Welding shops that build frames, gates and machine bases in small batches need a slotted welding table with adjustable legs. Welders locate work with pins and stops, clamp it from above or through the slots, weld it and lift it off. They already own 5/8 in fixture tooling, which must fit anywhere on the top. Fitters of different heights share the table, and workshop floors are uneven. A forklift and hand tools are at hand.

The table stands indoors among spatter, grinding dust and anti-spatter fluid. Steady work leaves parts of the top up to 50 K warmer than what carries them. A worn work face must be renewable on site, and no fastening may stand above it.

The maker is a steel fabricator with a machining department. There is no money for casting patterns or special sections, and two people assemble each table.

| Target or limit | Value |
|---|---|
| Output | 500 a year |
| Factory cost | at most €2,000 |
| Work top | 1,750 x 850 to 2,200 x 1,100 mm |
| Lowest working height | at most 800 mm |
| Height adjustment | at least 200 mm, in steps of at most 60 mm |
| Floor unevenness taken up | 20 mm |
| Evenly spread load | 1,750 kg |
| Sag of the top under that load | at most 0.5 mm |
| Sideways push at the top, any height | 2,000 N |
| Total mass | at most 400 kg |
| Anything lifted by hand | at most 20 kg |
| Fixture holes (tooling) | 15.875 to 15.925 mm, pitch 50.8 mm, through 16 mm |
| Sliding clamps (tooling) | slot at least 45 mm wide, 25 mm free beneath |
| Pitch error between neighbouring holes | at most 0.4 mm |
| Flatness, unloaded | 0.5 mm over 1 m |

The designer's answer:

**What the table has to carry**

The limit is 1,750 kg; I size for 2,000 kg, or 19,600 N. Strength will be easy: the cross member sees about 27 MPa against a yield of 355 MPa. The 0.5 mm of sag is the harder limit, so it sets the supports.

Sideways, 2,000 N over six feet is 333 N each. This matters most with the legs at their longest.

**A top in ten pieces**

One slab with milled slots would be the stiffest top, but it would weigh well over 100 kg and a worn face would mean a lifting job. Separate plates make the slots by the gaps between them.

Each plate is 152.4 x 965.2 x 16 mm, with 3 x 19 fixture holes, and weighs 16.7 kg. Ten plates stand at a pitch of 203.2 mm, which is four grid steps. The slots are therefore 50.8 mm wide and the hole grid continues across them. The top measures 1,981 x 965 mm.

**Rails and legs, set by sag**

Plates carried only at two rails 762 mm apart would sag about 0.7 mm at the brief's load. Four rail lines at 254 mm centres make plate bending negligible.

Four corner legs would leave a 1,789 mm span. With half the brief's load on each side rail, 5wL⁴/384EI gives 1.8 mm. A third leg under each side cuts the span to 894.5 mm and the side rail's sag to about 0.05 mm.

The rails are 60 x 100 x 4 mm tube. An inner line carries about 5,200 N and puts some 3,200 N on the cross member, which sinks 0.16 mm. The inner rails add about 0.08 mm. In tube 60 mm square the cross member alone would sink about 0.5 mm at the brief's load, the whole allowance. An 8 mm wall would add nearly 80 kg and break the mass limit.

On three level supports the middle leg takes about 5,500 N of the 9,800 N on its side. With the table's own weight that is some 6,300 N. I use 6,700 N a leg.

**Room for clamps under the plates**

Plates laid straight on the rails would block clamps wherever a rail crosses a slot. Forty seats, each 95 x 25 x 28 mm, lift them 28 mm clear. Their ends stop 28.7 mm back from the slot edges, so a clamp can also hook under the plate.

**Keeping the grid true when plates come off**

Each plate is held by eight M10 button-head screws. A 10 mm screw in an 11 mm hole lets a plate shift 0.5 mm either way, so screws alone could put neighbouring holes 1 mm out. Two hardened bushes 762 mm apart do the locating, with 0.02 mm of nominal play across one and 0.045 mm across the other.

A plate 50 K warmer than the frame grows 762 x 11.5e-6 x 50 = 0.44 mm between bushes. The recesses at one end are therefore 23 mm long for a 21.98 mm collar, which gives 0.51 mm each way.

The screw and bush recesses are alike in both faces, so a worn plate is turned over. The price is a web only 4.6 mm thick under each screw head. At 30 N m a screw pulls 30/(0.2 x 0.010) = 15 kN, or 56 MPa of shear around the 18.5 mm counterbore. Bending adds to that; I estimate 170 MPa, against a yield of 305 MPa. The head lies 0.2 mm under the face.

**Legs that step but don't rock**

Six lifting columns or screw jacks would set any height, but they would take too much of the €2,000. Telescoping square tubes with bolt holes every 50.8 mm cost little more than the tube. A forklift holds the table while a leg is reset.

Plain pins with clearance would let the foot swing several millimetres. A bolt straight across both tubes would have to bend the outer one inward through 3 mm of play before it gripped. Instead, each M16 bolt pushes a 24 mm sleeve through wide holes in the near walls. The sleeve presses the inner tube's far wall against the outer tube's far wall, with a welded nut behind. The stack is solid and neither tube is bent.

At 120 N m a bolt pulls 120/(0.2 x 0.016) = 37.5 kN. With a friction of 0.2, two bolts hold 15 kN along the leg. The sideways push gives 333 N x 0.42 m = 140 N m, which puts 140/0.0508 + 333/2 = 2,900 N on the lower bolt's grip. Combined with 3,350 N of vertical load, that is 4,450 N of the 7,500 N available.

The push also tips load onto one side: 2,000 x 0.99 / 0.687 / 3 = 960 N more on a leg. At 1,750 kg a middle leg then carries about 6,600 N, still inside my figure. Empty and free on the floor, though, the table would tip across its width at 3,530 x 0.34 / 0.99, or about 1,200 N. So its feet bolt to the floor and hold down (2,000 x 0.99 - 3,530 x 0.34) / 0.687, or about 1,100 N of lift along a side. That is under 400 N a foot, and I call for 1,000 N from each ball joint and its anchors. Such feet cost more than plain ones, and the table must be unbolted from the floor before it is moved or a leg is reset.

**Levelling**

Bought M20 swivel feet, rated at 20 kN, screw into weld nuts under the foot plates. They travel 12.25 mm each way and are locked by jam nuts. Screwed right in, the stem stays about 6 mm below the lower sleeve of a leg at its shortest. Each foot has a 120 mm base with two holes for M10 screws. These go into threaded floor anchors, so they can be undone again and again; screws and anchors are to come in the box, but aren't in the parts list yet.

**How the pieces are made**

- **Rails and leg tubes:** sawn from stock S355 tube. The outer frame's corners are mitred, which closes the tube ends without caps, and every rail has a 6 mm vent for welding. The clamp sleeves, and the tabs that lap the inner rails' end joints from below, are sawn too.
- **Pads, flanges and foot plates:** laser cut. The pads carry 6 mm of stock for facing.
- **Seats:** flat bar with 7 mm of stock on top. They are welded on first; then all 40 are faced and tapped, and the 20 on the side rails bored, on the relieved frame, so weld distortion doesn't reach the plates.
- **Top plates:** C45, milled and drilled before nitriding, because the hard skin comes last.
- **Bushes:** 16MnCr5, cold formed, case hardened and ground, which suits 10,000 a year.

Screws, washers, nuts and feet are bought in standard sizes.

**Order of assembly**

1. Weld the rails, cross member, tabs, pads and seats; relieve, machine and powder coat the frame.
2. Weld the nuts, flanges and foot plates to the leg parts and coat them.
3. Fit the feet and jam nuts, and screw the outer legs to the pads.
4. Slide in the lower legs, then fit the sleeves and bolts.
5. Press in the bushes, lay the plates and tighten their screws from the middle outward.
6. Level the corners, bring down the middle feet, lock all six and bolt them to the floor.

**Check against the brief**

The model that follows still lacks the leg stops, taller seats, recess fillers and changes for warm plates I call for. All hold up its release: the stops for safety, the seats because the tooling must fit, the rest for spatter and heat.

| Target | Verdict |
|---|---|
| Output | Stock sections and no casting patterns suit it; not shown until the hours for 5,000 plates a year are worked out |
| Factory cost | Not costed, which must be done before release; stock tube, bolted height steps and bought feet serve it |
| Work top | Met: 1,981 x 965 mm |
| Lowest height | As modelled, 720 mm with the feet at mid-travel, 732 mm with them screwed out; to be checked that the taller seats add no more than the other 68 mm |
| Adjustment | Met: 254 mm in steps of 50.8 mm |
| Floor unevenness | Met: 24.5 mm |
| Spread load | Met by calculation: 6,700 N a leg against 15 kN of grip, backed up by the bolts in their holes, and feet rated at 20 kN |
| Sag | About 0.25 mm by the beam sums; to be tested |
| Sideways push | Met by calculation against tipping with the feet bolted down and the push at mid-length: under 400 N of lift a foot against 1,000 N. Unbolted and empty, the table tips at about 1,200 N at full height. The leg clamps hold by calculation at a friction of 0.2; to be tested on coated tubes, also wet with anti-spatter fluid. A push at one end loads the end legs and feet more and has yet to be worked out |
| Total mass | About 360 kg as modelled; to be checked that the taller seats and leg stops keep within the other 40 kg |
| Hand lifting | Met: a plate is 16.7 kg, a side rail 17.2 kg; the welded frame needs the forklift, and with it two people can do every step |
| Fixture holes | Met in size: 15.9 ±0.025 mm on 50.8 mm, through 16 mm. Missed above the rails, where deep clamps don't fit |
| Clamp room | Met: 50.8 mm slots, 28 mm free at the rails |
| Pitch error | Estimated at 0.32 mm at the end rows, cold, with all tolerances at their limits; to be tested. Beside a cold plate, a warm one's far end shifts 838 x 11.5e-6 x 50 = 0.48 mm lengthwise, so plates must be located nearer mid-length and to closer tolerances |
| Flatness | To be tested |
| Warm top | 0.5 mm of nominal room at screws and bush for 0.44 mm of growth. Position tolerances can take 0.14 mm of it at the bush: the oblong recesses must be longer, the screw holes and counterbores wider |
| Spatter, dust and fluid | Open: recesses to be filled, paint to be tested with dust and fluid |
| Face renewal, flush fastenings | Met: plates turn over, heads 0.2 mm under |

These weak spots stay open. The cross member runs under the middle slot from one side rail to the other, and some fixture holes lie above rails; with 28 mm beneath, deep clamps don't fit there. The seats must be taller, by what the deepest 5/8 in clamp turns out to need; every 10 mm adds about 7.5 kg and lifts the top as much. The open recesses around the screw heads will collect spatter; they need removable fillers, flush with the face. An unbolted lower leg has no stop and can drop out, which could injure a fitter. It needs a stop that leaves its working travel free and lets it in at assembly; the stop's form and cost are still to be worked out. The leg must also stand on the floor or a block before its bolts are drawn. The feet have no outward stop, as is usual for levelling feet; one that is screwed off could also injure a fitter, so the operating instructions hold them to their 12.25 mm.

design.py (build123d, millimetres) builds the pieces and their assembly, and ends with product, the parts list, where each made piece names the folder of its shop programs. Its other words: bodies: what moves as one, the first standing still; joins: how the copies of a body hold; joints: a tree, each at 0 in the pose drawn; stops: copies that meet at the end of a range; order: each copy with the way it comes from, and how far; show: about six seconds of the product at work; carries: the load of its use; yearly: how many are made in a year; spec: the ratings, loads, sizes and flows of such a product; tolerances: datums, sizes and fits that matter, by piece.

FILE: design.py
"""Slotted welding table, 78 x 38 in, on six telescoping legs."""
from build123d import *

# Top plates. Fixture holes: 5/8 in system, 15.875 to 15.925 on a grid of 50.8, in 16 mm plate
GRID, FIXTURE_D, COLUMNS, ROWS = 50.8, 15.9, 3, 19
PLATES, PLATE_PITCH = 10, 4 * GRID
PLATE_W, PLATE_L, PLATE_T = COLUMNS * GRID, ROWS * GRID, 16
EDGE_CHAMFER, HOLE_CHAMFER = 1, 0.75
RAILS, RAIL_PITCH = 4, 5 * GRID
MOUNT_D = 11
BUSH_D, BUSH_DEPTH = 22, 4
BUSH_SLOT = 23  # the recesses at one end are oblong, so that a warm plate still goes on
BUSH_SLOT_TOL = 0.025  # plus or minus on their milled width, which is never under the round ones'
BUSH_SLOT_W = BUSH_D + BUSH_SLOT_TOL
HEAD_ROOM_D, HEAD_ROOM_DEPTH = 18.5, 5.7  # alike in both faces, so that a plate turns over

# Seats. Those on the side rails each carry one pressed-in bush, so two bushes locate a plate
SEAT_L, SEAT_W, SEAT_H = 95, 25, 28
NOSE_D, NOSE_DEPTH, NOSE_TIGHT = 14, 8, 0.03
SEAT_CORE, SEAT_DRILL_DEPTH, SEAT_TAP_DEPTH = 8.5, 24.5, 22
BUSH_BORE, BUSH_PLAY, BUSH_END_PLAY, BUSH_CHAMFER, BUSH_FILLET = 10.6, 0.02, 0.5, 0.4, 0.5
BUSH_COLLAR = (BUSH_D - BUSH_PLAY, BUSH_DEPTH - BUSH_END_PLAY)  # diameter, length
BUSH_NOSE = (NOSE_D + NOSE_TIGHT, NOSE_DEPTH - BUSH_END_PLAY)

# Frame
FRAME_L = 1924
RAIL_W, RAIL_H, RAIL_R = 60, 100, 8
RAIL_WALL, VENT_D = 4, 6
FRAME_W = (RAILS - 1) * RAIL_PITCH + RAIL_W
CROSS_L = FRAME_W - 2 * RAIL_W
INNER_RAIL_L = (FRAME_L - 3 * RAIL_W) / 2
PAD_W, PAD_T, PAD_R = 135, 19, 2
TAB_T = 6
TAB_L = 120

# Legs
FLANGE_W, FLANGE_T, FLANGE_R, FLANGE_PITCH, FLANGE_HOLE = 140, 12, 8, 110, 13.5
OUTER_W, OUTER_L, OUTER_R = 80, 450, 10
INNER_W, INNER_R = 70, 9
OUTER_WALL, INNER_WALL, INNER_L = 3.5, 4, 440  # coated tubes slide at the limits of EN 10219
LEG_HOLE, LEG_STEP, LEG_STEPS, LEG_BOLTS = 16.5, 50.8, 5, 2
OUTER_FIRST, OUTER_HOLES = 35, 8  # lowest bolt hole above the tube's end; holes in a row
INNER_FIRST, INNER_HOLES = 42, LEG_STEPS + LEG_BOLTS
FOOT_PLATE_W, FOOT_PLATE_T, FOOT_PLATE_R = 95, 12, 6
FOOT_PLATE_HOLE, DRAIN_D, DRAIN_AT = 24, 12, (22, 22)

# Leg clamp. Each bolt pushes a sleeve in through both +x walls, and squeezes the two -x walls between it and the nut.
# Their friction carries the load and stops the leg rocking; the tubes have their seams in the gap at +x
SLEEVE_D, SLEEVE_WALL, SLEEVE_L = 24, 3.5, 75  # it keeps the bolt's head off the outer tube
SLEEVE_HOLE, NUT_HOLE = 24.5, 18.8
INNER_SHIFT = OUTER_WALL - (OUTER_W - INNER_W) / 2
SLEEVE_X = OUTER_WALL + INNER_WALL - OUTER_W / 2

# Bought swivel feet, M20 x 2.5
FOOT_D, FOOT_RIM, FOOT_CONE_D, FOOT_CONE_H, HUB_D, FOOT_H = 120, 4, 76, 12, 32, 22
FOOT_HOLE, FOOT_HOLE_PITCH = 11, 98  # for M10 screws into floor anchors
STEM_D, STEM_PITCH, HEX_AF, HEX_Z, HEX_H = 20, 2.5, 24, 26, 12
FOOT_L, STEM_CHAMFER = 100, 2  # screwed right in, the stem clears the lower sleeve of a shortened leg
BALL_D, BALL_Z, BALL_PLAY, NECK_D, FOOT_TILT = 20, 16, 0.04, 13, 10

# Bought screws: thread, length, head across, head high, socket
PLATE_SCREW = (10, 30, 17.5, 5.5, 6)  # ISO 7380, tightened to 30 N m
FLANGE_SCREW = (12, 30, 18, 12, 10)  # ISO 4762, 70 N m
LOCK_BOLT = (16, 100, 24, 16, 14)  # ISO 4762, 120 N m
PLATE_SCREW_PITCH, LOCK_BOLT_PITCH = 1.5, 2
BUTTON_RIM, BUTTON_TOP = 0.8, 7.5
FLANGE_WASHER = (13, 24, 2.5)  # ISO 7089: bore, outside, thickness

# Bought nuts: thread, across flats, height, and a weld nut's pilot
JAM_NUT = (20, 30, 10)  # ISO 4035
LOCK_NUT = (16, 24, 13, 18.7)  # DIN 929
FOOT_NUT = (20, 32, 16, 23.6)  # under the foot plate, so that the load presses it on
PILOT_H = 1

# Levels, with the legs at the longest of their six rated settings
TOP_Z = 974
PLATE_Z = TOP_Z - PLATE_T
SEAT_Z = PLATE_Z - SEAT_H
RAIL_Z = SEAT_Z - RAIL_H
PAD_Z = RAIL_Z - PAD_T
FLANGE_Z = PAD_Z - FLANGE_T
OUTER_Z = FLANGE_Z - OUTER_L
BOLT_PLAY = (LEG_HOLE - LOCK_BOLT[0]) / 2  # the weight takes it up before the bolts are tightened
BOLT_Z = OUTER_Z + OUTER_FIRST
INNER_Z = BOLT_Z + BOLT_PLAY - LEG_STEPS * LEG_STEP - INNER_FIRST
FOOT_PLATE_Z = INNER_Z - FOOT_PLATE_T
JAM_NUT_Z = FOOT_PLATE_Z - FOOT_NUT[2] - JAM_NUT[2]

# Patterns
PLATE_XS = [(i - (PLATES - 1) / 2) * PLATE_PITCH for i in range(PLATES)]
RAIL_YS = [(i - (RAILS - 1) / 2) * RAIL_PITCH for i in range(RAILS)]
MOUNT_XS = [-GRID / 2, GRID / 2]
BUSH_X = MOUNT_XS[0]
ROUND_MOUNTS = [(x, y) for y in RAIL_YS[:-1] for x in MOUNT_XS]
OBLONG_MOUNTS = [(x, RAIL_YS[-1]) for x in MOUNT_XS]
LEG_X, LEG_Y = (FRAME_L - PAD_W) / 2, (FRAME_W - PAD_W) / 2
LEGS = [(x, y) for x in (-LEG_X, 0, LEG_X) for y in (-LEG_Y, LEG_Y)]
FLANGE_HOLES = [(i * FLANGE_PITCH / 2, j * FLANGE_PITCH / 2) for i in (-1, 1) for j in (-1, 1)]
# Holes along x take the bolts; those along y lie half a step off
OUTER_X_HOLES = [OUTER_FIRST + i * LEG_STEP for i in range(OUTER_HOLES)]
OUTER_Y_HOLES = [z + LEG_STEP / 2 for z in OUTER_X_HOLES]
INNER_X_HOLES = [INNER_FIRST + i * LEG_STEP for i in range(INNER_HOLES)]
INNER_Y_HOLES = [INNER_FIRST + (i - 0.5) * LEG_STEP for i in range(INNER_HOLES + 1)]
BOLT_HOLES = OUTER_X_HOLES[:LEG_BOLTS]

ON_BASE = (Align.CENTER, Align.CENTER, Align.MIN)


def make_top_plate():
    with BuildPart() as plate:
        Box(PLATE_W, PLATE_L, PLATE_T, align=ON_BASE)
        chamfer(plate.edges().filter_by(Axis.Z, reverse=True), EDGE_CHAMFER)
        with BuildSketch() as outline:
            Rectangle(PLATE_W, PLATE_L)
            chamfer(outline.vertices(), EDGE_CHAMFER)
        extrude(amount=PLATE_T, mode=Mode.INTERSECT)
        faces = Plane.XY.offset(PLATE_T), Plane.XY.rotated((0, 180, 0))
        with Locations(*faces):
            with GridLocations(GRID, GRID, COLUMNS, ROWS):
                CounterSinkHole(FIXTURE_D / 2, FIXTURE_D / 2 + HOLE_CHAMFER, PLATE_T, 90)
            with Locations(ROUND_MOUNTS + OBLONG_MOUNTS):
                CounterBoreHole(MOUNT_D / 2, HEAD_ROOM_D / 2, HEAD_ROOM_DEPTH, PLATE_T)
                CounterSinkHole(HEAD_ROOM_D / 2, BUSH_D / 2 + HOLE_CHAMFER, BUSH_DEPTH, 90)
        with BuildSketch(*faces):
            with Locations(ROUND_MOUNTS):
                Circle(BUSH_D / 2)
            with Locations(OBLONG_MOUNTS):
                SlotOverall(BUSH_SLOT, BUSH_SLOT_W, rotation=90)
        extrude(amount=-BUSH_DEPTH, mode=Mode.SUBTRACT)
    return plate.part


def make_bush():
    """Its collar locates the plate, its nose is pressed into the seat; z = 0 is the seat's face."""
    with BuildPart() as bush:
        with BuildSketch():
            Circle(BUSH_COLLAR[0] / 2)
        extrude(amount=BUSH_COLLAR[1])
        with BuildSketch():
            Circle(BUSH_NOSE[0] / 2)
        extrude(amount=-BUSH_NOSE[1])
        levels = bush.edges().filter_by(GeomType.CIRCLE).group_by(Axis.Z)
        chamfer(levels[0] + levels[-1], BUSH_CHAMFER)
        fillet(levels[1].sort_by(SortBy.RADIUS)[0], BUSH_FILLET)
        Hole(BUSH_BORE / 2)
    return bush.part


def make_seat():
    with BuildPart() as seat:
        Box(SEAT_L, SEAT_W, SEAT_H, align=ON_BASE)
        with Locations([(x, 0, SEAT_H) for x in MOUNT_XS]):
            CounterSinkHole(PLATE_SCREW[0] / 2, MOUNT_D / 2, SEAT_TAP_DEPTH, 90)  # M10
            Hole(SEAT_CORE / 2, SEAT_DRILL_DEPTH)  # tap drill
    return seat.part


def make_locating_seat():
    with BuildPart() as seat:
        add(make_seat())
        with Locations((BUSH_X, 0, SEAT_H)):
            CounterSinkHole(NOSE_D / 2, NOSE_D / 2 + BUSH_FILLET, NOSE_DEPTH, 90)
    return seat.part


def vent_x(length):
    return length / 4


def rail(length, mitred=False):
    """Rectangular tube along x; a mitred one is longest on its -y side."""
    with BuildPart() as tube:
        with BuildSketch(Plane.YZ):
            RectangleRounded(RAIL_W, RAIL_H, RAIL_R)
            RectangleRounded(RAIL_W - 2 * RAIL_WALL, RAIL_H - 2 * RAIL_WALL, RAIL_R - RAIL_WALL, mode=Mode.SUBTRACT)
        extrude(amount=length / 2, both=True)
        if mitred:
            for end in (-1, 1):
                split(bisect_by=Plane((end * (length - RAIL_W) / 2, 0, 0), z_dir=(end, 1, 0)), keep=Keep.BOTTOM)
        with Locations((vent_x(length), 0, -RAIL_H / 2)):
            Hole(VENT_D / 2, RAIL_WALL)  # vent for welding
    return tube.part


def make_side_rail():
    return rail(FRAME_L, mitred=True)


def make_end_rail():
    return rail(FRAME_W, mitred=True)


def make_cross_member():
    return rail(CROSS_L)


def make_inner_rail():
    return rail(INNER_RAIL_L)


def make_rail_tab():
    """Laps the joint of inner rail and end rail from below."""
    with BuildPart() as tab:
        Box(TAB_L, RAIL_W, TAB_T, align=ON_BASE)
    return tab.part


def make_leg_pad():
    with BuildPart() as pad:
        with BuildSketch():
            RectangleRounded(PAD_W, PAD_W, PAD_R)
        extrude(amount=PAD_T)
        with Locations(FLANGE_HOLES):
            Hole(FLANGE_SCREW[0] / 2)  # M12
    return pad.part


def make_leg_flange():
    with BuildPart() as flange:
        with BuildSketch():
            RectangleRounded(FLANGE_W, FLANGE_W, FLANGE_R)
        extrude(amount=FLANGE_T)
        with Locations(FLANGE_HOLES):
            Hole(FLANGE_HOLE / 2)
    return flange.part


def leg_tube(width, wall, radius, length, x_holes, y_holes, sleeve_holes, nut_holes=()):
    """Two rows of holes go right through; some are wider for the sleeves at +x, or for the nuts' pilots at -x."""
    with BuildPart() as tube:
        with BuildSketch():
            RectangleRounded(width, width, radius)
            RectangleRounded(width - 2 * wall, width - 2 * wall, radius - wall, mode=Mode.SUBTRACT)
        extrude(amount=length)
        for plane, heights in ((Plane.YZ, x_holes), (Plane.XZ, y_holes)):
            with BuildSketch(plane), Locations([(0, z) for z in heights]):
                Circle(LEG_HOLE / 2)
            extrude(amount=width, both=True, mode=Mode.SUBTRACT)
        for side, heights, d in ((1, sleeve_holes, SLEEVE_HOLE), (-1, nut_holes, NUT_HOLE)):
            if heights:
                with BuildSketch(Plane.YZ), Locations([(0, z) for z in heights]):
                    Circle(d / 2)
                extrude(amount=side * width, mode=Mode.SUBTRACT)
    return tube.part


def make_outer_tube():
    return leg_tube(OUTER_W, OUTER_WALL, OUTER_R, OUTER_L, OUTER_X_HOLES, OUTER_Y_HOLES, BOLT_HOLES, BOLT_HOLES)


def make_inner_tube():
    return leg_tube(INNER_W, INNER_WALL, INNER_R, INNER_L, INNER_X_HOLES, INNER_Y_HOLES, INNER_X_HOLES)


def make_clamp_sleeve():
    with BuildPart() as sleeve:
        Cylinder(SLEEVE_D / 2, SLEEVE_L, align=ON_BASE)
        Hole(SLEEVE_D / 2 - SLEEVE_WALL)
    return sleeve.part


def make_foot_plate():
    with BuildPart() as plate:
        with BuildSketch():
            RectangleRounded(FOOT_PLATE_W, FOOT_PLATE_W, FOOT_PLATE_R)
        extrude(amount=FOOT_PLATE_T)
        Hole(FOOT_PLATE_HOLE / 2)
        with Locations(DRAIN_AT):
            Hole(DRAIN_D / 2)
    return plate.part


def make_foot_pad():
    with BuildPart() as pad:
        Cylinder(FOOT_D / 2, FOOT_RIM, align=ON_BASE)
        with Locations((0, 0, FOOT_RIM)):
            Cone(FOOT_CONE_D / 2, HUB_D / 2, FOOT_CONE_H, align=ON_BASE)
        Cylinder(HUB_D / 2, FOOT_H, align=ON_BASE)
        with Locations((0, 0, BALL_Z)):
            Sphere((BALL_D + BALL_PLAY) / 2, mode=Mode.SUBTRACT)
        with Locations((-FOOT_HOLE_PITCH / 2, 0), (FOOT_HOLE_PITCH / 2, 0)):
            Hole(FOOT_HOLE / 2)
    return pad.part


def make_foot_stem():
    """Its ball is captive in the pad; z = 0 is the floor."""
    with BuildPart() as stem:
        with BuildSketch(Plane.XY.offset(HEX_Z)):
            RegularPolygon(HEX_AF / 2, 6, major_radius=False)
        extrude(amount=HEX_H)
        with Locations((0, 0, HEX_Z)):
            Cylinder(STEM_D / 2, FOOT_L - HEX_Z, align=ON_BASE)
        chamfer(stem.edges().sort_by(Axis.Z)[-1], STEM_CHAMFER)
        with Locations((0, 0, BALL_Z)):
            Cylinder(NECK_D / 2, HEX_Z - BALL_Z, align=ON_BASE)
            Sphere(BALL_D / 2)
    return stem.part


def make_button_screw(d, length, head_d, head_h, socket):
    with BuildPart() as screw:
        with BuildSketch(Plane.XZ):
            with BuildLine():
                outline = Polyline((BUTTON_TOP / 2, head_h), (0, head_h), (0, -length), (d / 2, -length), (d / 2, 0),
                                   (head_d / 2, 0), (head_d / 2, BUTTON_RIM))
                RadiusArc(outline @ 0, outline @ 1, d)
            make_face()
        revolve(axis=Axis.Z)
        with BuildSketch(Plane.XY.offset(head_h)):
            RegularPolygon(socket / 2, 6, major_radius=False)
        extrude(amount=-0.55 * head_h, mode=Mode.SUBTRACT)
    return screw.part


def make_screw(d, length, head_d, head_h, socket):
    with BuildPart() as screw:
        Cylinder(head_d / 2, head_h, align=ON_BASE)
        chamfer(screw.edges().sort_by(Axis.Z)[-1], head_h / 10)
        with Locations((0, 0, -length)):
            Cylinder(d / 2, length, align=ON_BASE)
        chamfer(screw.edges().sort_by(Axis.Z)[0], 0.6)
        with BuildSketch(Plane.XY.offset(head_h)):
            RegularPolygon(socket / 2, 6, major_radius=False)
        extrude(amount=-0.55 * head_h, mode=Mode.SUBTRACT)
    return screw.part


def make_nut(d, flats, height, pilot=None):
    with BuildPart() as nut:
        Cylinder(0.58 * flats, height, align=ON_BASE)
        chamfer(nut.edges().filter_by(GeomType.CIRCLE), 0.08 * flats)
        with BuildSketch():
            RegularPolygon(flats / 2, 6, major_radius=False, rotation=30)
        extrude(amount=height, mode=Mode.INTERSECT)
        if pilot:
            with BuildSketch():
                Circle(pilot / 2)
            extrude(amount=-PILOT_H)
        Hole(d / 2)
    return nut.part


def make_washer(bore, outside, thickness):
    with BuildPart() as washer:
        Cylinder(outside / 2, thickness, align=ON_BASE)
        Hole(bore / 2)
    return washer.part


SEATS = [(x, y) for x in PLATE_XS for y in RAIL_YS[1:-1]]
LOCATING_SEATS = [(x, y) for x in PLATE_XS for y in (RAIL_YS[0], RAIL_YS[-1])]
MOUNTS = [(x + dx, y) for x in PLATE_XS for y in RAIL_YS for dx in MOUNT_XS]
LEG_SCREWS = [(x + dx, y + dy) for x, y in LEGS for dx, dy in FLANGE_HOLES]
BOLTS = [(x, y, OUTER_Z + z) for x, y in LEGS for z in BOLT_HOLES]
INNER_RAILS = [(end, y) for end in (-1, 1) for y in RAIL_YS[1:-1]]

if __name__ == "__main__":
    plate, bush, seat, locating_seat = make_top_plate(), make_bush(), make_seat(), make_locating_seat()
    side_rail, end_rail, inner_rail = make_side_rail(), make_end_rail(), make_inner_rail()
    tab, pad, flange = make_rail_tab(), make_leg_pad(), make_leg_flange()
    outer, inner, foot_plate = make_outer_tube(), make_inner_tube(), make_foot_plate()
    sleeve, foot_pad, stem = make_clamp_sleeve(), make_foot_pad(), make_foot_stem()
    plate_screw, flange_screw, bolt = make_button_screw(*PLATE_SCREW), make_screw(*FLANGE_SCREW), make_screw(*LOCK_BOLT)
    flange_washer = make_washer(*FLANGE_WASHER)
    lock_nut, foot_nut, jam_nut = make_nut(*LOCK_NUT), make_nut(*FOOT_NUT), make_nut(*JAM_NUT)
    rail_z, washer_z = RAIL_Z + RAIL_H / 2, FLANGE_Z - FLANGE_WASHER[2]
    assembly = Compound(children=[
        Location((0, RAIL_YS[0], rail_z)) * side_rail,  # Side rail-1
        Location((0, RAIL_YS[-1], rail_z), (0, 0, 180)) * side_rail,  # Side rail-2
        *[Location((end * (FRAME_L - RAIL_W) / 2, 0, rail_z), (0, 0, end * 90)) * end_rail for end in (-1, 1)],  # End rail
        Location((0, 0, rail_z), (0, 0, 90)) * make_cross_member(),  # Cross member-1
        *[Location((end * (INNER_RAIL_L + RAIL_W) / 2, y, rail_z)) * inner_rail for end, y in INNER_RAILS],  # Inner rail
        *[Location((end * (FRAME_L - TAB_L) / 2, y, RAIL_Z - TAB_T)) * tab for end, y in INNER_RAILS],  # Rail tab
        *[Location((x, y, PAD_Z)) * pad for x, y in LEGS],  # Leg pad
        *[Location((x, y, SEAT_Z)) * seat for x, y in SEATS],  # Seat
        *[Location((x, y, SEAT_Z)) * locating_seat for x, y in LOCATING_SEATS],  # Locating seat
        *[Location((x + BUSH_X, y, PLATE_Z)) * bush for x, y in LOCATING_SEATS],  # Bush
        *[Location((x, 0, PLATE_Z)) * plate for x in PLATE_XS],  # Top plate
        *[Location((x, y, TOP_Z - HEAD_ROOM_DEPTH)) * plate_screw for x, y in MOUNTS],  # Plate screw
        *[Location((x, y, FLANGE_Z)) * flange for x, y in LEGS],  # Leg flange
        *[Location((x, y, OUTER_Z)) * outer for x, y in LEGS],  # Outer tube
        *[Location((x, y, washer_z)) * flange_washer for x, y in LEG_SCREWS],  # Flange washer
        *[Location((x, y, washer_z), (180, 0, 0)) * flange_screw for x, y in LEG_SCREWS],  # Flange screw
        *[Location((x + INNER_SHIFT, y, INNER_Z)) * inner for x, y in LEGS],  # Inner tube
        *[Location((x + INNER_SHIFT, y, FOOT_PLATE_Z)) * foot_plate for x, y in LEGS],  # Foot plate
        *[Location((x + INNER_SHIFT, y, FOOT_PLATE_Z), (180, 0, 0)) * foot_nut for x, y in LEGS],  # Foot nut
        *[Location((x + INNER_SHIFT, y, 0)) * foot_pad for x, y in LEGS],  # Foot pad
        *[Location((x + INNER_SHIFT, y, 0)) * stem for x, y in LEGS],  # Foot stem
        *[Location((x + INNER_SHIFT, y, JAM_NUT_Z)) * jam_nut for x, y in LEGS],  # Jam nut
        *[Location((x + SLEEVE_X, y, z), (0, 90, 0)) * sleeve for x, y, z in BOLTS],  # Clamp sleeve
        *[Location((x + SLEEVE_X + SLEEVE_L, y, z), (0, 90, 0)) * bolt for x, y, z in BOLTS],  # Lock bolt
        *[Location((x - OUTER_W / 2, y, z), (0, -90, 0)) * lock_nut for x, y, z in BOLTS],  # Lock nut
    ])

FRAME_PAINT, LEG_PAINT, BLACK = "#3a3a3f paint", "#1f1f20 paint", "blackened steel"
SWIVEL_FOOT = "bolt-down swivel levelling foot M20, steel base 120, ball joint held to 1000 N of lift, 20 kN"
UP, DOWN, LEFT, RIGHT, FRONT, BACK = [0, 0, 1], [0, 0, -1], [-1, 0, 0], [1, 0, 0], [0, -1, 0], [0, 1, 0]
LEG_TRAVEL = LEG_STEPS * LEG_STEP
LEG_STOP = OUTER_Z - INNER_Z  # pushed right in, the foot plate meets the outer tube
LEG_OUT = INNER_Z + INNER_L - OUTER_Z + 1  # drawn out so far, the lower leg comes off
FOOT_TRAVEL = JAM_NUT_Z - HEX_Z - HEX_H  # each way; inward until the jam nut lies on the hexagon
FOOT_TURN = 360 * FOOT_TRAVEL / STEM_PITCH
BOLT_OUT = LOCK_BOLT[1] + 10
BOLT_TURN = 360 * BOLT_OUT / LOCK_BOLT_PITCH
TABLE_LOAD, LEG_LOAD = 19600, 6700


def made(folder, finish, material="structural steel S355", **more):
    return {"folder": folder, "material": material, "finish": finish, **more}


def bought(name, finish, grams, **more):
    return {"bought": name, "material": "steel", "finish": finish, "grams": grams, **more}


def thread(male, d, pitch, x, z0, z1):
    return {"male": male, "d": d, "pitch": pitch, "from": [x, 0, z0], "to": [x, 0, z1]}


def copies(name, places):
    return [f"{name}-{i + 1}" for i in range(len(places))]


def rail_under(x, y):
    if abs(y) > RAIL_PITCH:
        return f"Side rail-{1 + (y > 0)}"
    return f"Inner rail-{1 + INNER_RAILS.index((1 if x > 0 else -1, y))}"


def member_at(x):
    return "End rail-1" if x < 0 else "End rail-2" if x > 0 else "Cross member-1"


def seat_thread(x, below=0):
    return thread(False, PLATE_SCREW[0], PLATE_SCREW_PITCH, x, SEAT_H - below, SEAT_H - SEAT_TAP_DEPTH)


# The nuts are projection welded. All other welds are MIG seams, made in jigs and dressed flush where a seat, pad or tab
# lies across them; the pads are stitch welded, 15 clear of their threads
joins = [[f"Side rail-{i}", member_at(x), "weld"] for i in (1, 2) for x in (-1, 0, 1)]
for name, places in (("Seat", SEATS), ("Locating seat", LOCATING_SEATS)):
    joins += [[f"{name}-{i}", rail_under(x, y), "weld"] for i, (x, y) in enumerate(places, 1)]
    joins += [[f"{name}-{i}", member_at(x), "weld"] for i, (x, y) in enumerate(places, 1) if abs(x) == PLATE_XS[-1]]
joins += [[f"Bush-{i + 1}", f"Locating seat-{i + 1}", "press"] for i in range(len(LOCATING_SEATS))]
for i, (end, y) in enumerate(INNER_RAILS, 1):
    joins += [[f"Inner rail-{i}", other, "weld"] for other in (member_at(end), "Cross member-1", f"Rail tab-{i}")]
    joins += [[f"Rail tab-{i}", member_at(end), "weld"]]

# Frame, top and upper legs are the fixed body
bodies, joints, stops, leg_groups = {"table": ["Side rail-1"]}, [], [], []
# A bolt is screwed out of its welded nut, and then drawn with its sleeve
for i, at in enumerate(BOLTS, 1):
    bodies[f"bolt {i}"] = [f"Lock bolt-{i}", f"Clamp sleeve-{i}"]
    joints += [{"name": f"bolt {i}", "type": "screw", "on": "table", "moves": f"bolt {i}", "at": at, "axis": RIGHT,
                "pitch": LOCK_BOLT_PITCH, "range": [0, BOLT_TURN], "comes_out": True}]

for i, (x, y) in enumerate(LEGS, 1):
    bolts = [n for n, at in enumerate(BOLTS, 1) if at[:2] == (x, y)]
    nuts = [f"Lock nut-{n}" for n in bolts]
    joins += [[f"Leg pad-{i}", rail_under(x, y), "weld"], [f"Leg pad-{i}", member_at(x), "weld"],
              [f"Outer tube-{i}", f"Leg flange-{i}", "weld"], *([nut, f"Outer tube-{i}", "weld"] for nut in nuts),
              [f"Inner tube-{i}", f"Foot plate-{i}", "weld"], [f"Foot nut-{i}", f"Foot plate-{i}", "weld"]]
    bodies |= {f"leg {i}": [f"Inner tube-{i}", f"Foot plate-{i}", f"Foot nut-{i}"], f"foot {i}": [f"Foot stem-{i}"],
               f"jam nut {i}": [f"Jam nut-{i}"], f"pad {i}": [f"Foot pad-{i}"]}
    on_stem = {"type": "screw", "at": [x + INNER_SHIFT, y, FOOT_PLATE_Z], "axis": UP, "pitch": STEM_PITCH}
    joints += [
        # With the table on a forklift and the bolts drawn, each lower leg is slid by hand to another pair of holes
        {"name": f"leg {i}", "type": "slide", "on": "table", "moves": f"leg {i}", "at": [x, y, OUTER_Z], "axis": UP,
         "range": [-LEG_OUT, LEG_STOP], "after": {f"bolt {n}": BOLT_TURN for n in bolts}, "comes_out": True,
         "holds_by": [f"Outer tube-{i}", f"Inner tube-{i}"]},
        # Over its levelling range a stem fills its nut; it also screws on outward, until it comes off
        {"name": f"foot {i}", "on": f"leg {i}", "moves": f"foot {i}", **on_stem, "range": [-FOOT_TURN, FOOT_TURN],
         "after": {f"jam nut {i}": -FOOT_TURN}, "holds_by": [f"Jam nut-{i}", f"Foot nut-{i}"]},
        {"name": f"jam nut {i}", "on": f"foot {i}", "moves": f"jam nut {i}", **on_stem, "range": [-FOOT_TURN, 0]},
        {"name": f"pad {i}", "type": "ball", "on": f"foot {i}", "moves": f"pad {i}", "at": [x + INNER_SHIFT, y, BALL_Z], "axis": UP,
         "range": [-FOOT_TILT, FOOT_TILT], "slack": True},
    ]
    stops += [{"joint": f"leg {i}", "at": LEG_STOP, "between": [f"Foot plate-{i}", f"Outer tube-{i}"]}]
    leg_groups += [
        {"group": f"upper leg {i}", "steps": [
            {"put": [f"Outer tube-{i}"]},
            {"put": nuts, "from": LEFT, "travel": 20},
            {"put": [f"Leg flange-{i}"], "from": UP, "travel": 30}]},
        {"group": f"foot {i}", "steps": [
            {"put": [f"Foot pad-{i}", f"Foot stem-{i}"]},
            {"put": [f"Jam nut-{i}"], "from": UP, "travel": 60}]},
        {"group": f"lower leg {i}", "steps": [
            {"put": [f"Foot plate-{i}"]},
            {"put": [f"Foot nut-{i}"], "from": DOWN, "travel": 20},
            {"put": [f"Inner tube-{i}"], "from": UP, "travel": 30},
            {"put": [f"@foot {i}"], "from": DOWN, "travel": 50}]},
    ]
drawn, tight = ({"bolt 1": turn, "bolt 2": turn} for turn in (BOLT_TURN, 0))

product = {
    "name": "Slotted welding table with adjustable legs",
    "yearly": 500,
    "pieces": {
        "Top plate": made("top_plate", BLACK, "steel C45"),
        "Bush": made("bush", BLACK, "case-hardening steel 16MnCr5"),
        "Seat": made("seat", FRAME_PAINT, threads=[seat_thread(x) for x in MOUNT_XS]),
        "Locating seat": made("locating_seat", FRAME_PAINT, threads=[seat_thread(BUSH_X, NOSE_DEPTH), seat_thread(-BUSH_X)]),
        "Side rail": made("side_rail", FRAME_PAINT),
        "End rail": made("end_rail", FRAME_PAINT),
        "Cross member": made("cross_member", FRAME_PAINT),
        "Inner rail": made("inner_rail", FRAME_PAINT),
        "Rail tab": made("rail_tab", FRAME_PAINT),
        "Leg pad": made("leg_pad", FRAME_PAINT),
        "Leg flange": made("leg_flange", LEG_PAINT),
        "Outer tube": made("outer_tube", LEG_PAINT),
        "Inner tube": made("inner_tube", LEG_PAINT),
        "Clamp sleeve": made("clamp_sleeve", BLACK),
        "Foot plate": made("foot_plate", LEG_PAINT),
        "Foot pad": bought(SWIVEL_FOOT, BLACK, 585),
        "Foot stem": bought(SWIVEL_FOOT, BLACK, 235, threads=[thread(True, STEM_D, STEM_PITCH, 0, HEX_Z + HEX_H, FOOT_L)]),
        "Plate screw": {"bought": "ISO7380 M10x30", "finish": BLACK},
        "Flange screw": {"bought": "ISO4762 M12x30", "finish": BLACK},
        "Flange washer": {"bought": "ISO7089 M12", "finish": BLACK},
        "Lock bolt": {"bought": "ISO4762 M16x100", "finish": BLACK},
        "Jam nut": {"bought": "ISO4035 M20", "finish": BLACK},
        # The weld nuts come bare, and are coated with the legs, their threads plugged
        "Lock nut": bought("hexagon weld nut M16, DIN 929", LEG_PAINT, 30,
                           threads=[thread(False, LOCK_NUT[0], LOCK_BOLT_PITCH, 0, -PILOT_H, LOCK_NUT[2])]),
        "Foot nut": bought("hexagon weld nut M20", LEG_PAINT, 70, threads=[thread(False, STEM_D, STEM_PITCH, 0, -PILOT_H, FOOT_NUT[2])]),
    },
    "bodies": bodies,
    "joins": joins,
    "joints": joints,
    "stops": stops,
    "order": [
        {"put": ["Cross member-1"]},
        {"put": copies("Inner rail", INNER_RAILS), "from": UP, "travel": 120},
        {"put": ["Side rail-1"], "from": FRONT, "travel": 80},
        {"put": ["Side rail-2"], "from": BACK, "travel": 80},
        {"put": ["End rail-1"], "from": LEFT, "travel": 80},
        {"put": ["End rail-2"], "from": RIGHT, "travel": 80},
        {"put": copies("Rail tab", INNER_RAILS) + copies("Leg pad", LEGS), "from": DOWN, "travel": 30},
        {"put": copies("Seat", SEATS) + copies("Locating seat", LOCATING_SEATS), "from": UP, "travel": 30},
        # Here the frame is stress relieved, its seats and pads are machined, and it is coated
        *leg_groups,
        # The legs are coated after welding, the lower ones before their feet go in
        {"put": [f"@upper leg {i + 1}" for i in range(len(LEGS))], "from": DOWN, "travel": 30},
        {"put": copies("Flange washer", LEG_SCREWS), "from": DOWN, "travel": 20},
        {"put": copies("Flange screw", LEG_SCREWS), "from": DOWN, "travel": 40},
        {"put": [f"@lower leg {i + 1}" for i in range(len(LEGS))], "from": DOWN, "travel": 200},
        {"put": copies("Clamp sleeve", BOLTS), "from": RIGHT, "travel": BOLT_OUT},
        {"put": copies("Lock bolt", BOLTS), "from": RIGHT, "travel": BOLT_OUT},
        {"put": copies("Bush", LOCATING_SEATS), "from": UP, "travel": 15},
        {"put": copies("Top plate", PLATE_XS), "from": UP, "travel": 30},
        {"put": copies("Plate screw", MOUNTS), "from": UP, "travel": 40},
    ],
    "show": [
        {"move": drawn, "seconds": 0.7},
        {"move": {"leg 1": LEG_TRAVEL}, "seconds": 1},
        {"move": tight, "seconds": 0.7},
        {"move": {"jam nut 1": -FOOT_TURN}, "seconds": 0.3},
        {"move": {"foot 1": FOOT_TURN}, "seconds": 0.5},
        {"move": drawn, "seconds": 0.7},
        {"move": {"leg 1": 0}, "seconds": 1},
        {"move": tight, "seconds": 0.7},
        {"move": {"foot 1": 0}, "seconds": 0.5},
        {"move": {"jam nut 1": 0}, "seconds": 0.3},
    ],
    "carries": [{"on": copies("Top plate", PLATE_XS), "newtons": TABLE_LOAD}],
    "spec": {
        "size": [(PLATES - 1) * PLATE_PITCH + PLATE_W, PLATE_L, TOP_Z],
        "grams": 360000,
        "loads": [{"on": "Leg pad-3", "newtons": LEG_LOAD, "way": DOWN}],
        "mates": [["Top plate-1", "weld table 5/8 in"]],
    },
    "tolerances": {
        # The plate's sizes hold after nitriding
        "Top plate": {"general": "ISO 2768-mK", "datums": [[GRID / 2, 0, 0], [-PLATE_W / 2, 0, PLATE_T / 2], [0, PLATE_L / 2, PLATE_T / 2]],
                      "features": [{"at": [0, 0, PLATE_T / 2], "d": FIXTURE_D, "size": [-0.025, 0.025], "position": 0.05},
                                   {"at": [BUSH_X, RAIL_YS[0], BUSH_DEPTH / 2], "d": BUSH_D, "size": "H8", "position": 0.09},
                                   *({"at": [x, y + BUSH_SLOT / 2, z], "size": [-BUSH_SLOT_TOL, BUSH_SLOT_TOL], "position": 0.11}
                                     for x, y in OBLONG_MOUNTS for z in (BUSH_DEPTH / 2, PLATE_T - BUSH_DEPTH / 2)),
                                   {"at": [GRID / 2, 0, PLATE_T], "place": 0.05}]},
        "Bush": {"general": "ISO 2768-mK", "datums": [[(BUSH_D + NOSE_D) / 4, 0, 0], [BUSH_NOSE[0] / 2, 0, -NOSE_DEPTH / 2]],
                 "features": [{"at": [0, 0, -NOSE_DEPTH / 2], "d": BUSH_NOSE[0], "size": "js5"},
                              {"at": [0, 0, BUSH_DEPTH / 2], "d": BUSH_COLLAR[0], "size": "js5", "position": 0.01}]},
        # The seats are measured on the machined frame: all faces from one plane, all bores from one grid
        "Seat": {"general": "ISO 2768-mK", "datums": [[0, 0, SEAT_H]], "features": [{"at": [0, 0, SEAT_H], "place": 0.05}]},
        "Locating seat": {"general": "ISO 2768-mK", "datums": [[0, 0, SEAT_H]],
                          "features": [{"at": [0, 0, SEAT_H], "place": 0.05},
                                       {"at": [BUSH_X, 0, SEAT_H - NOSE_DEPTH / 2], "d": NOSE_D, "size": "H7", "position": 0.03}]},
    },
}
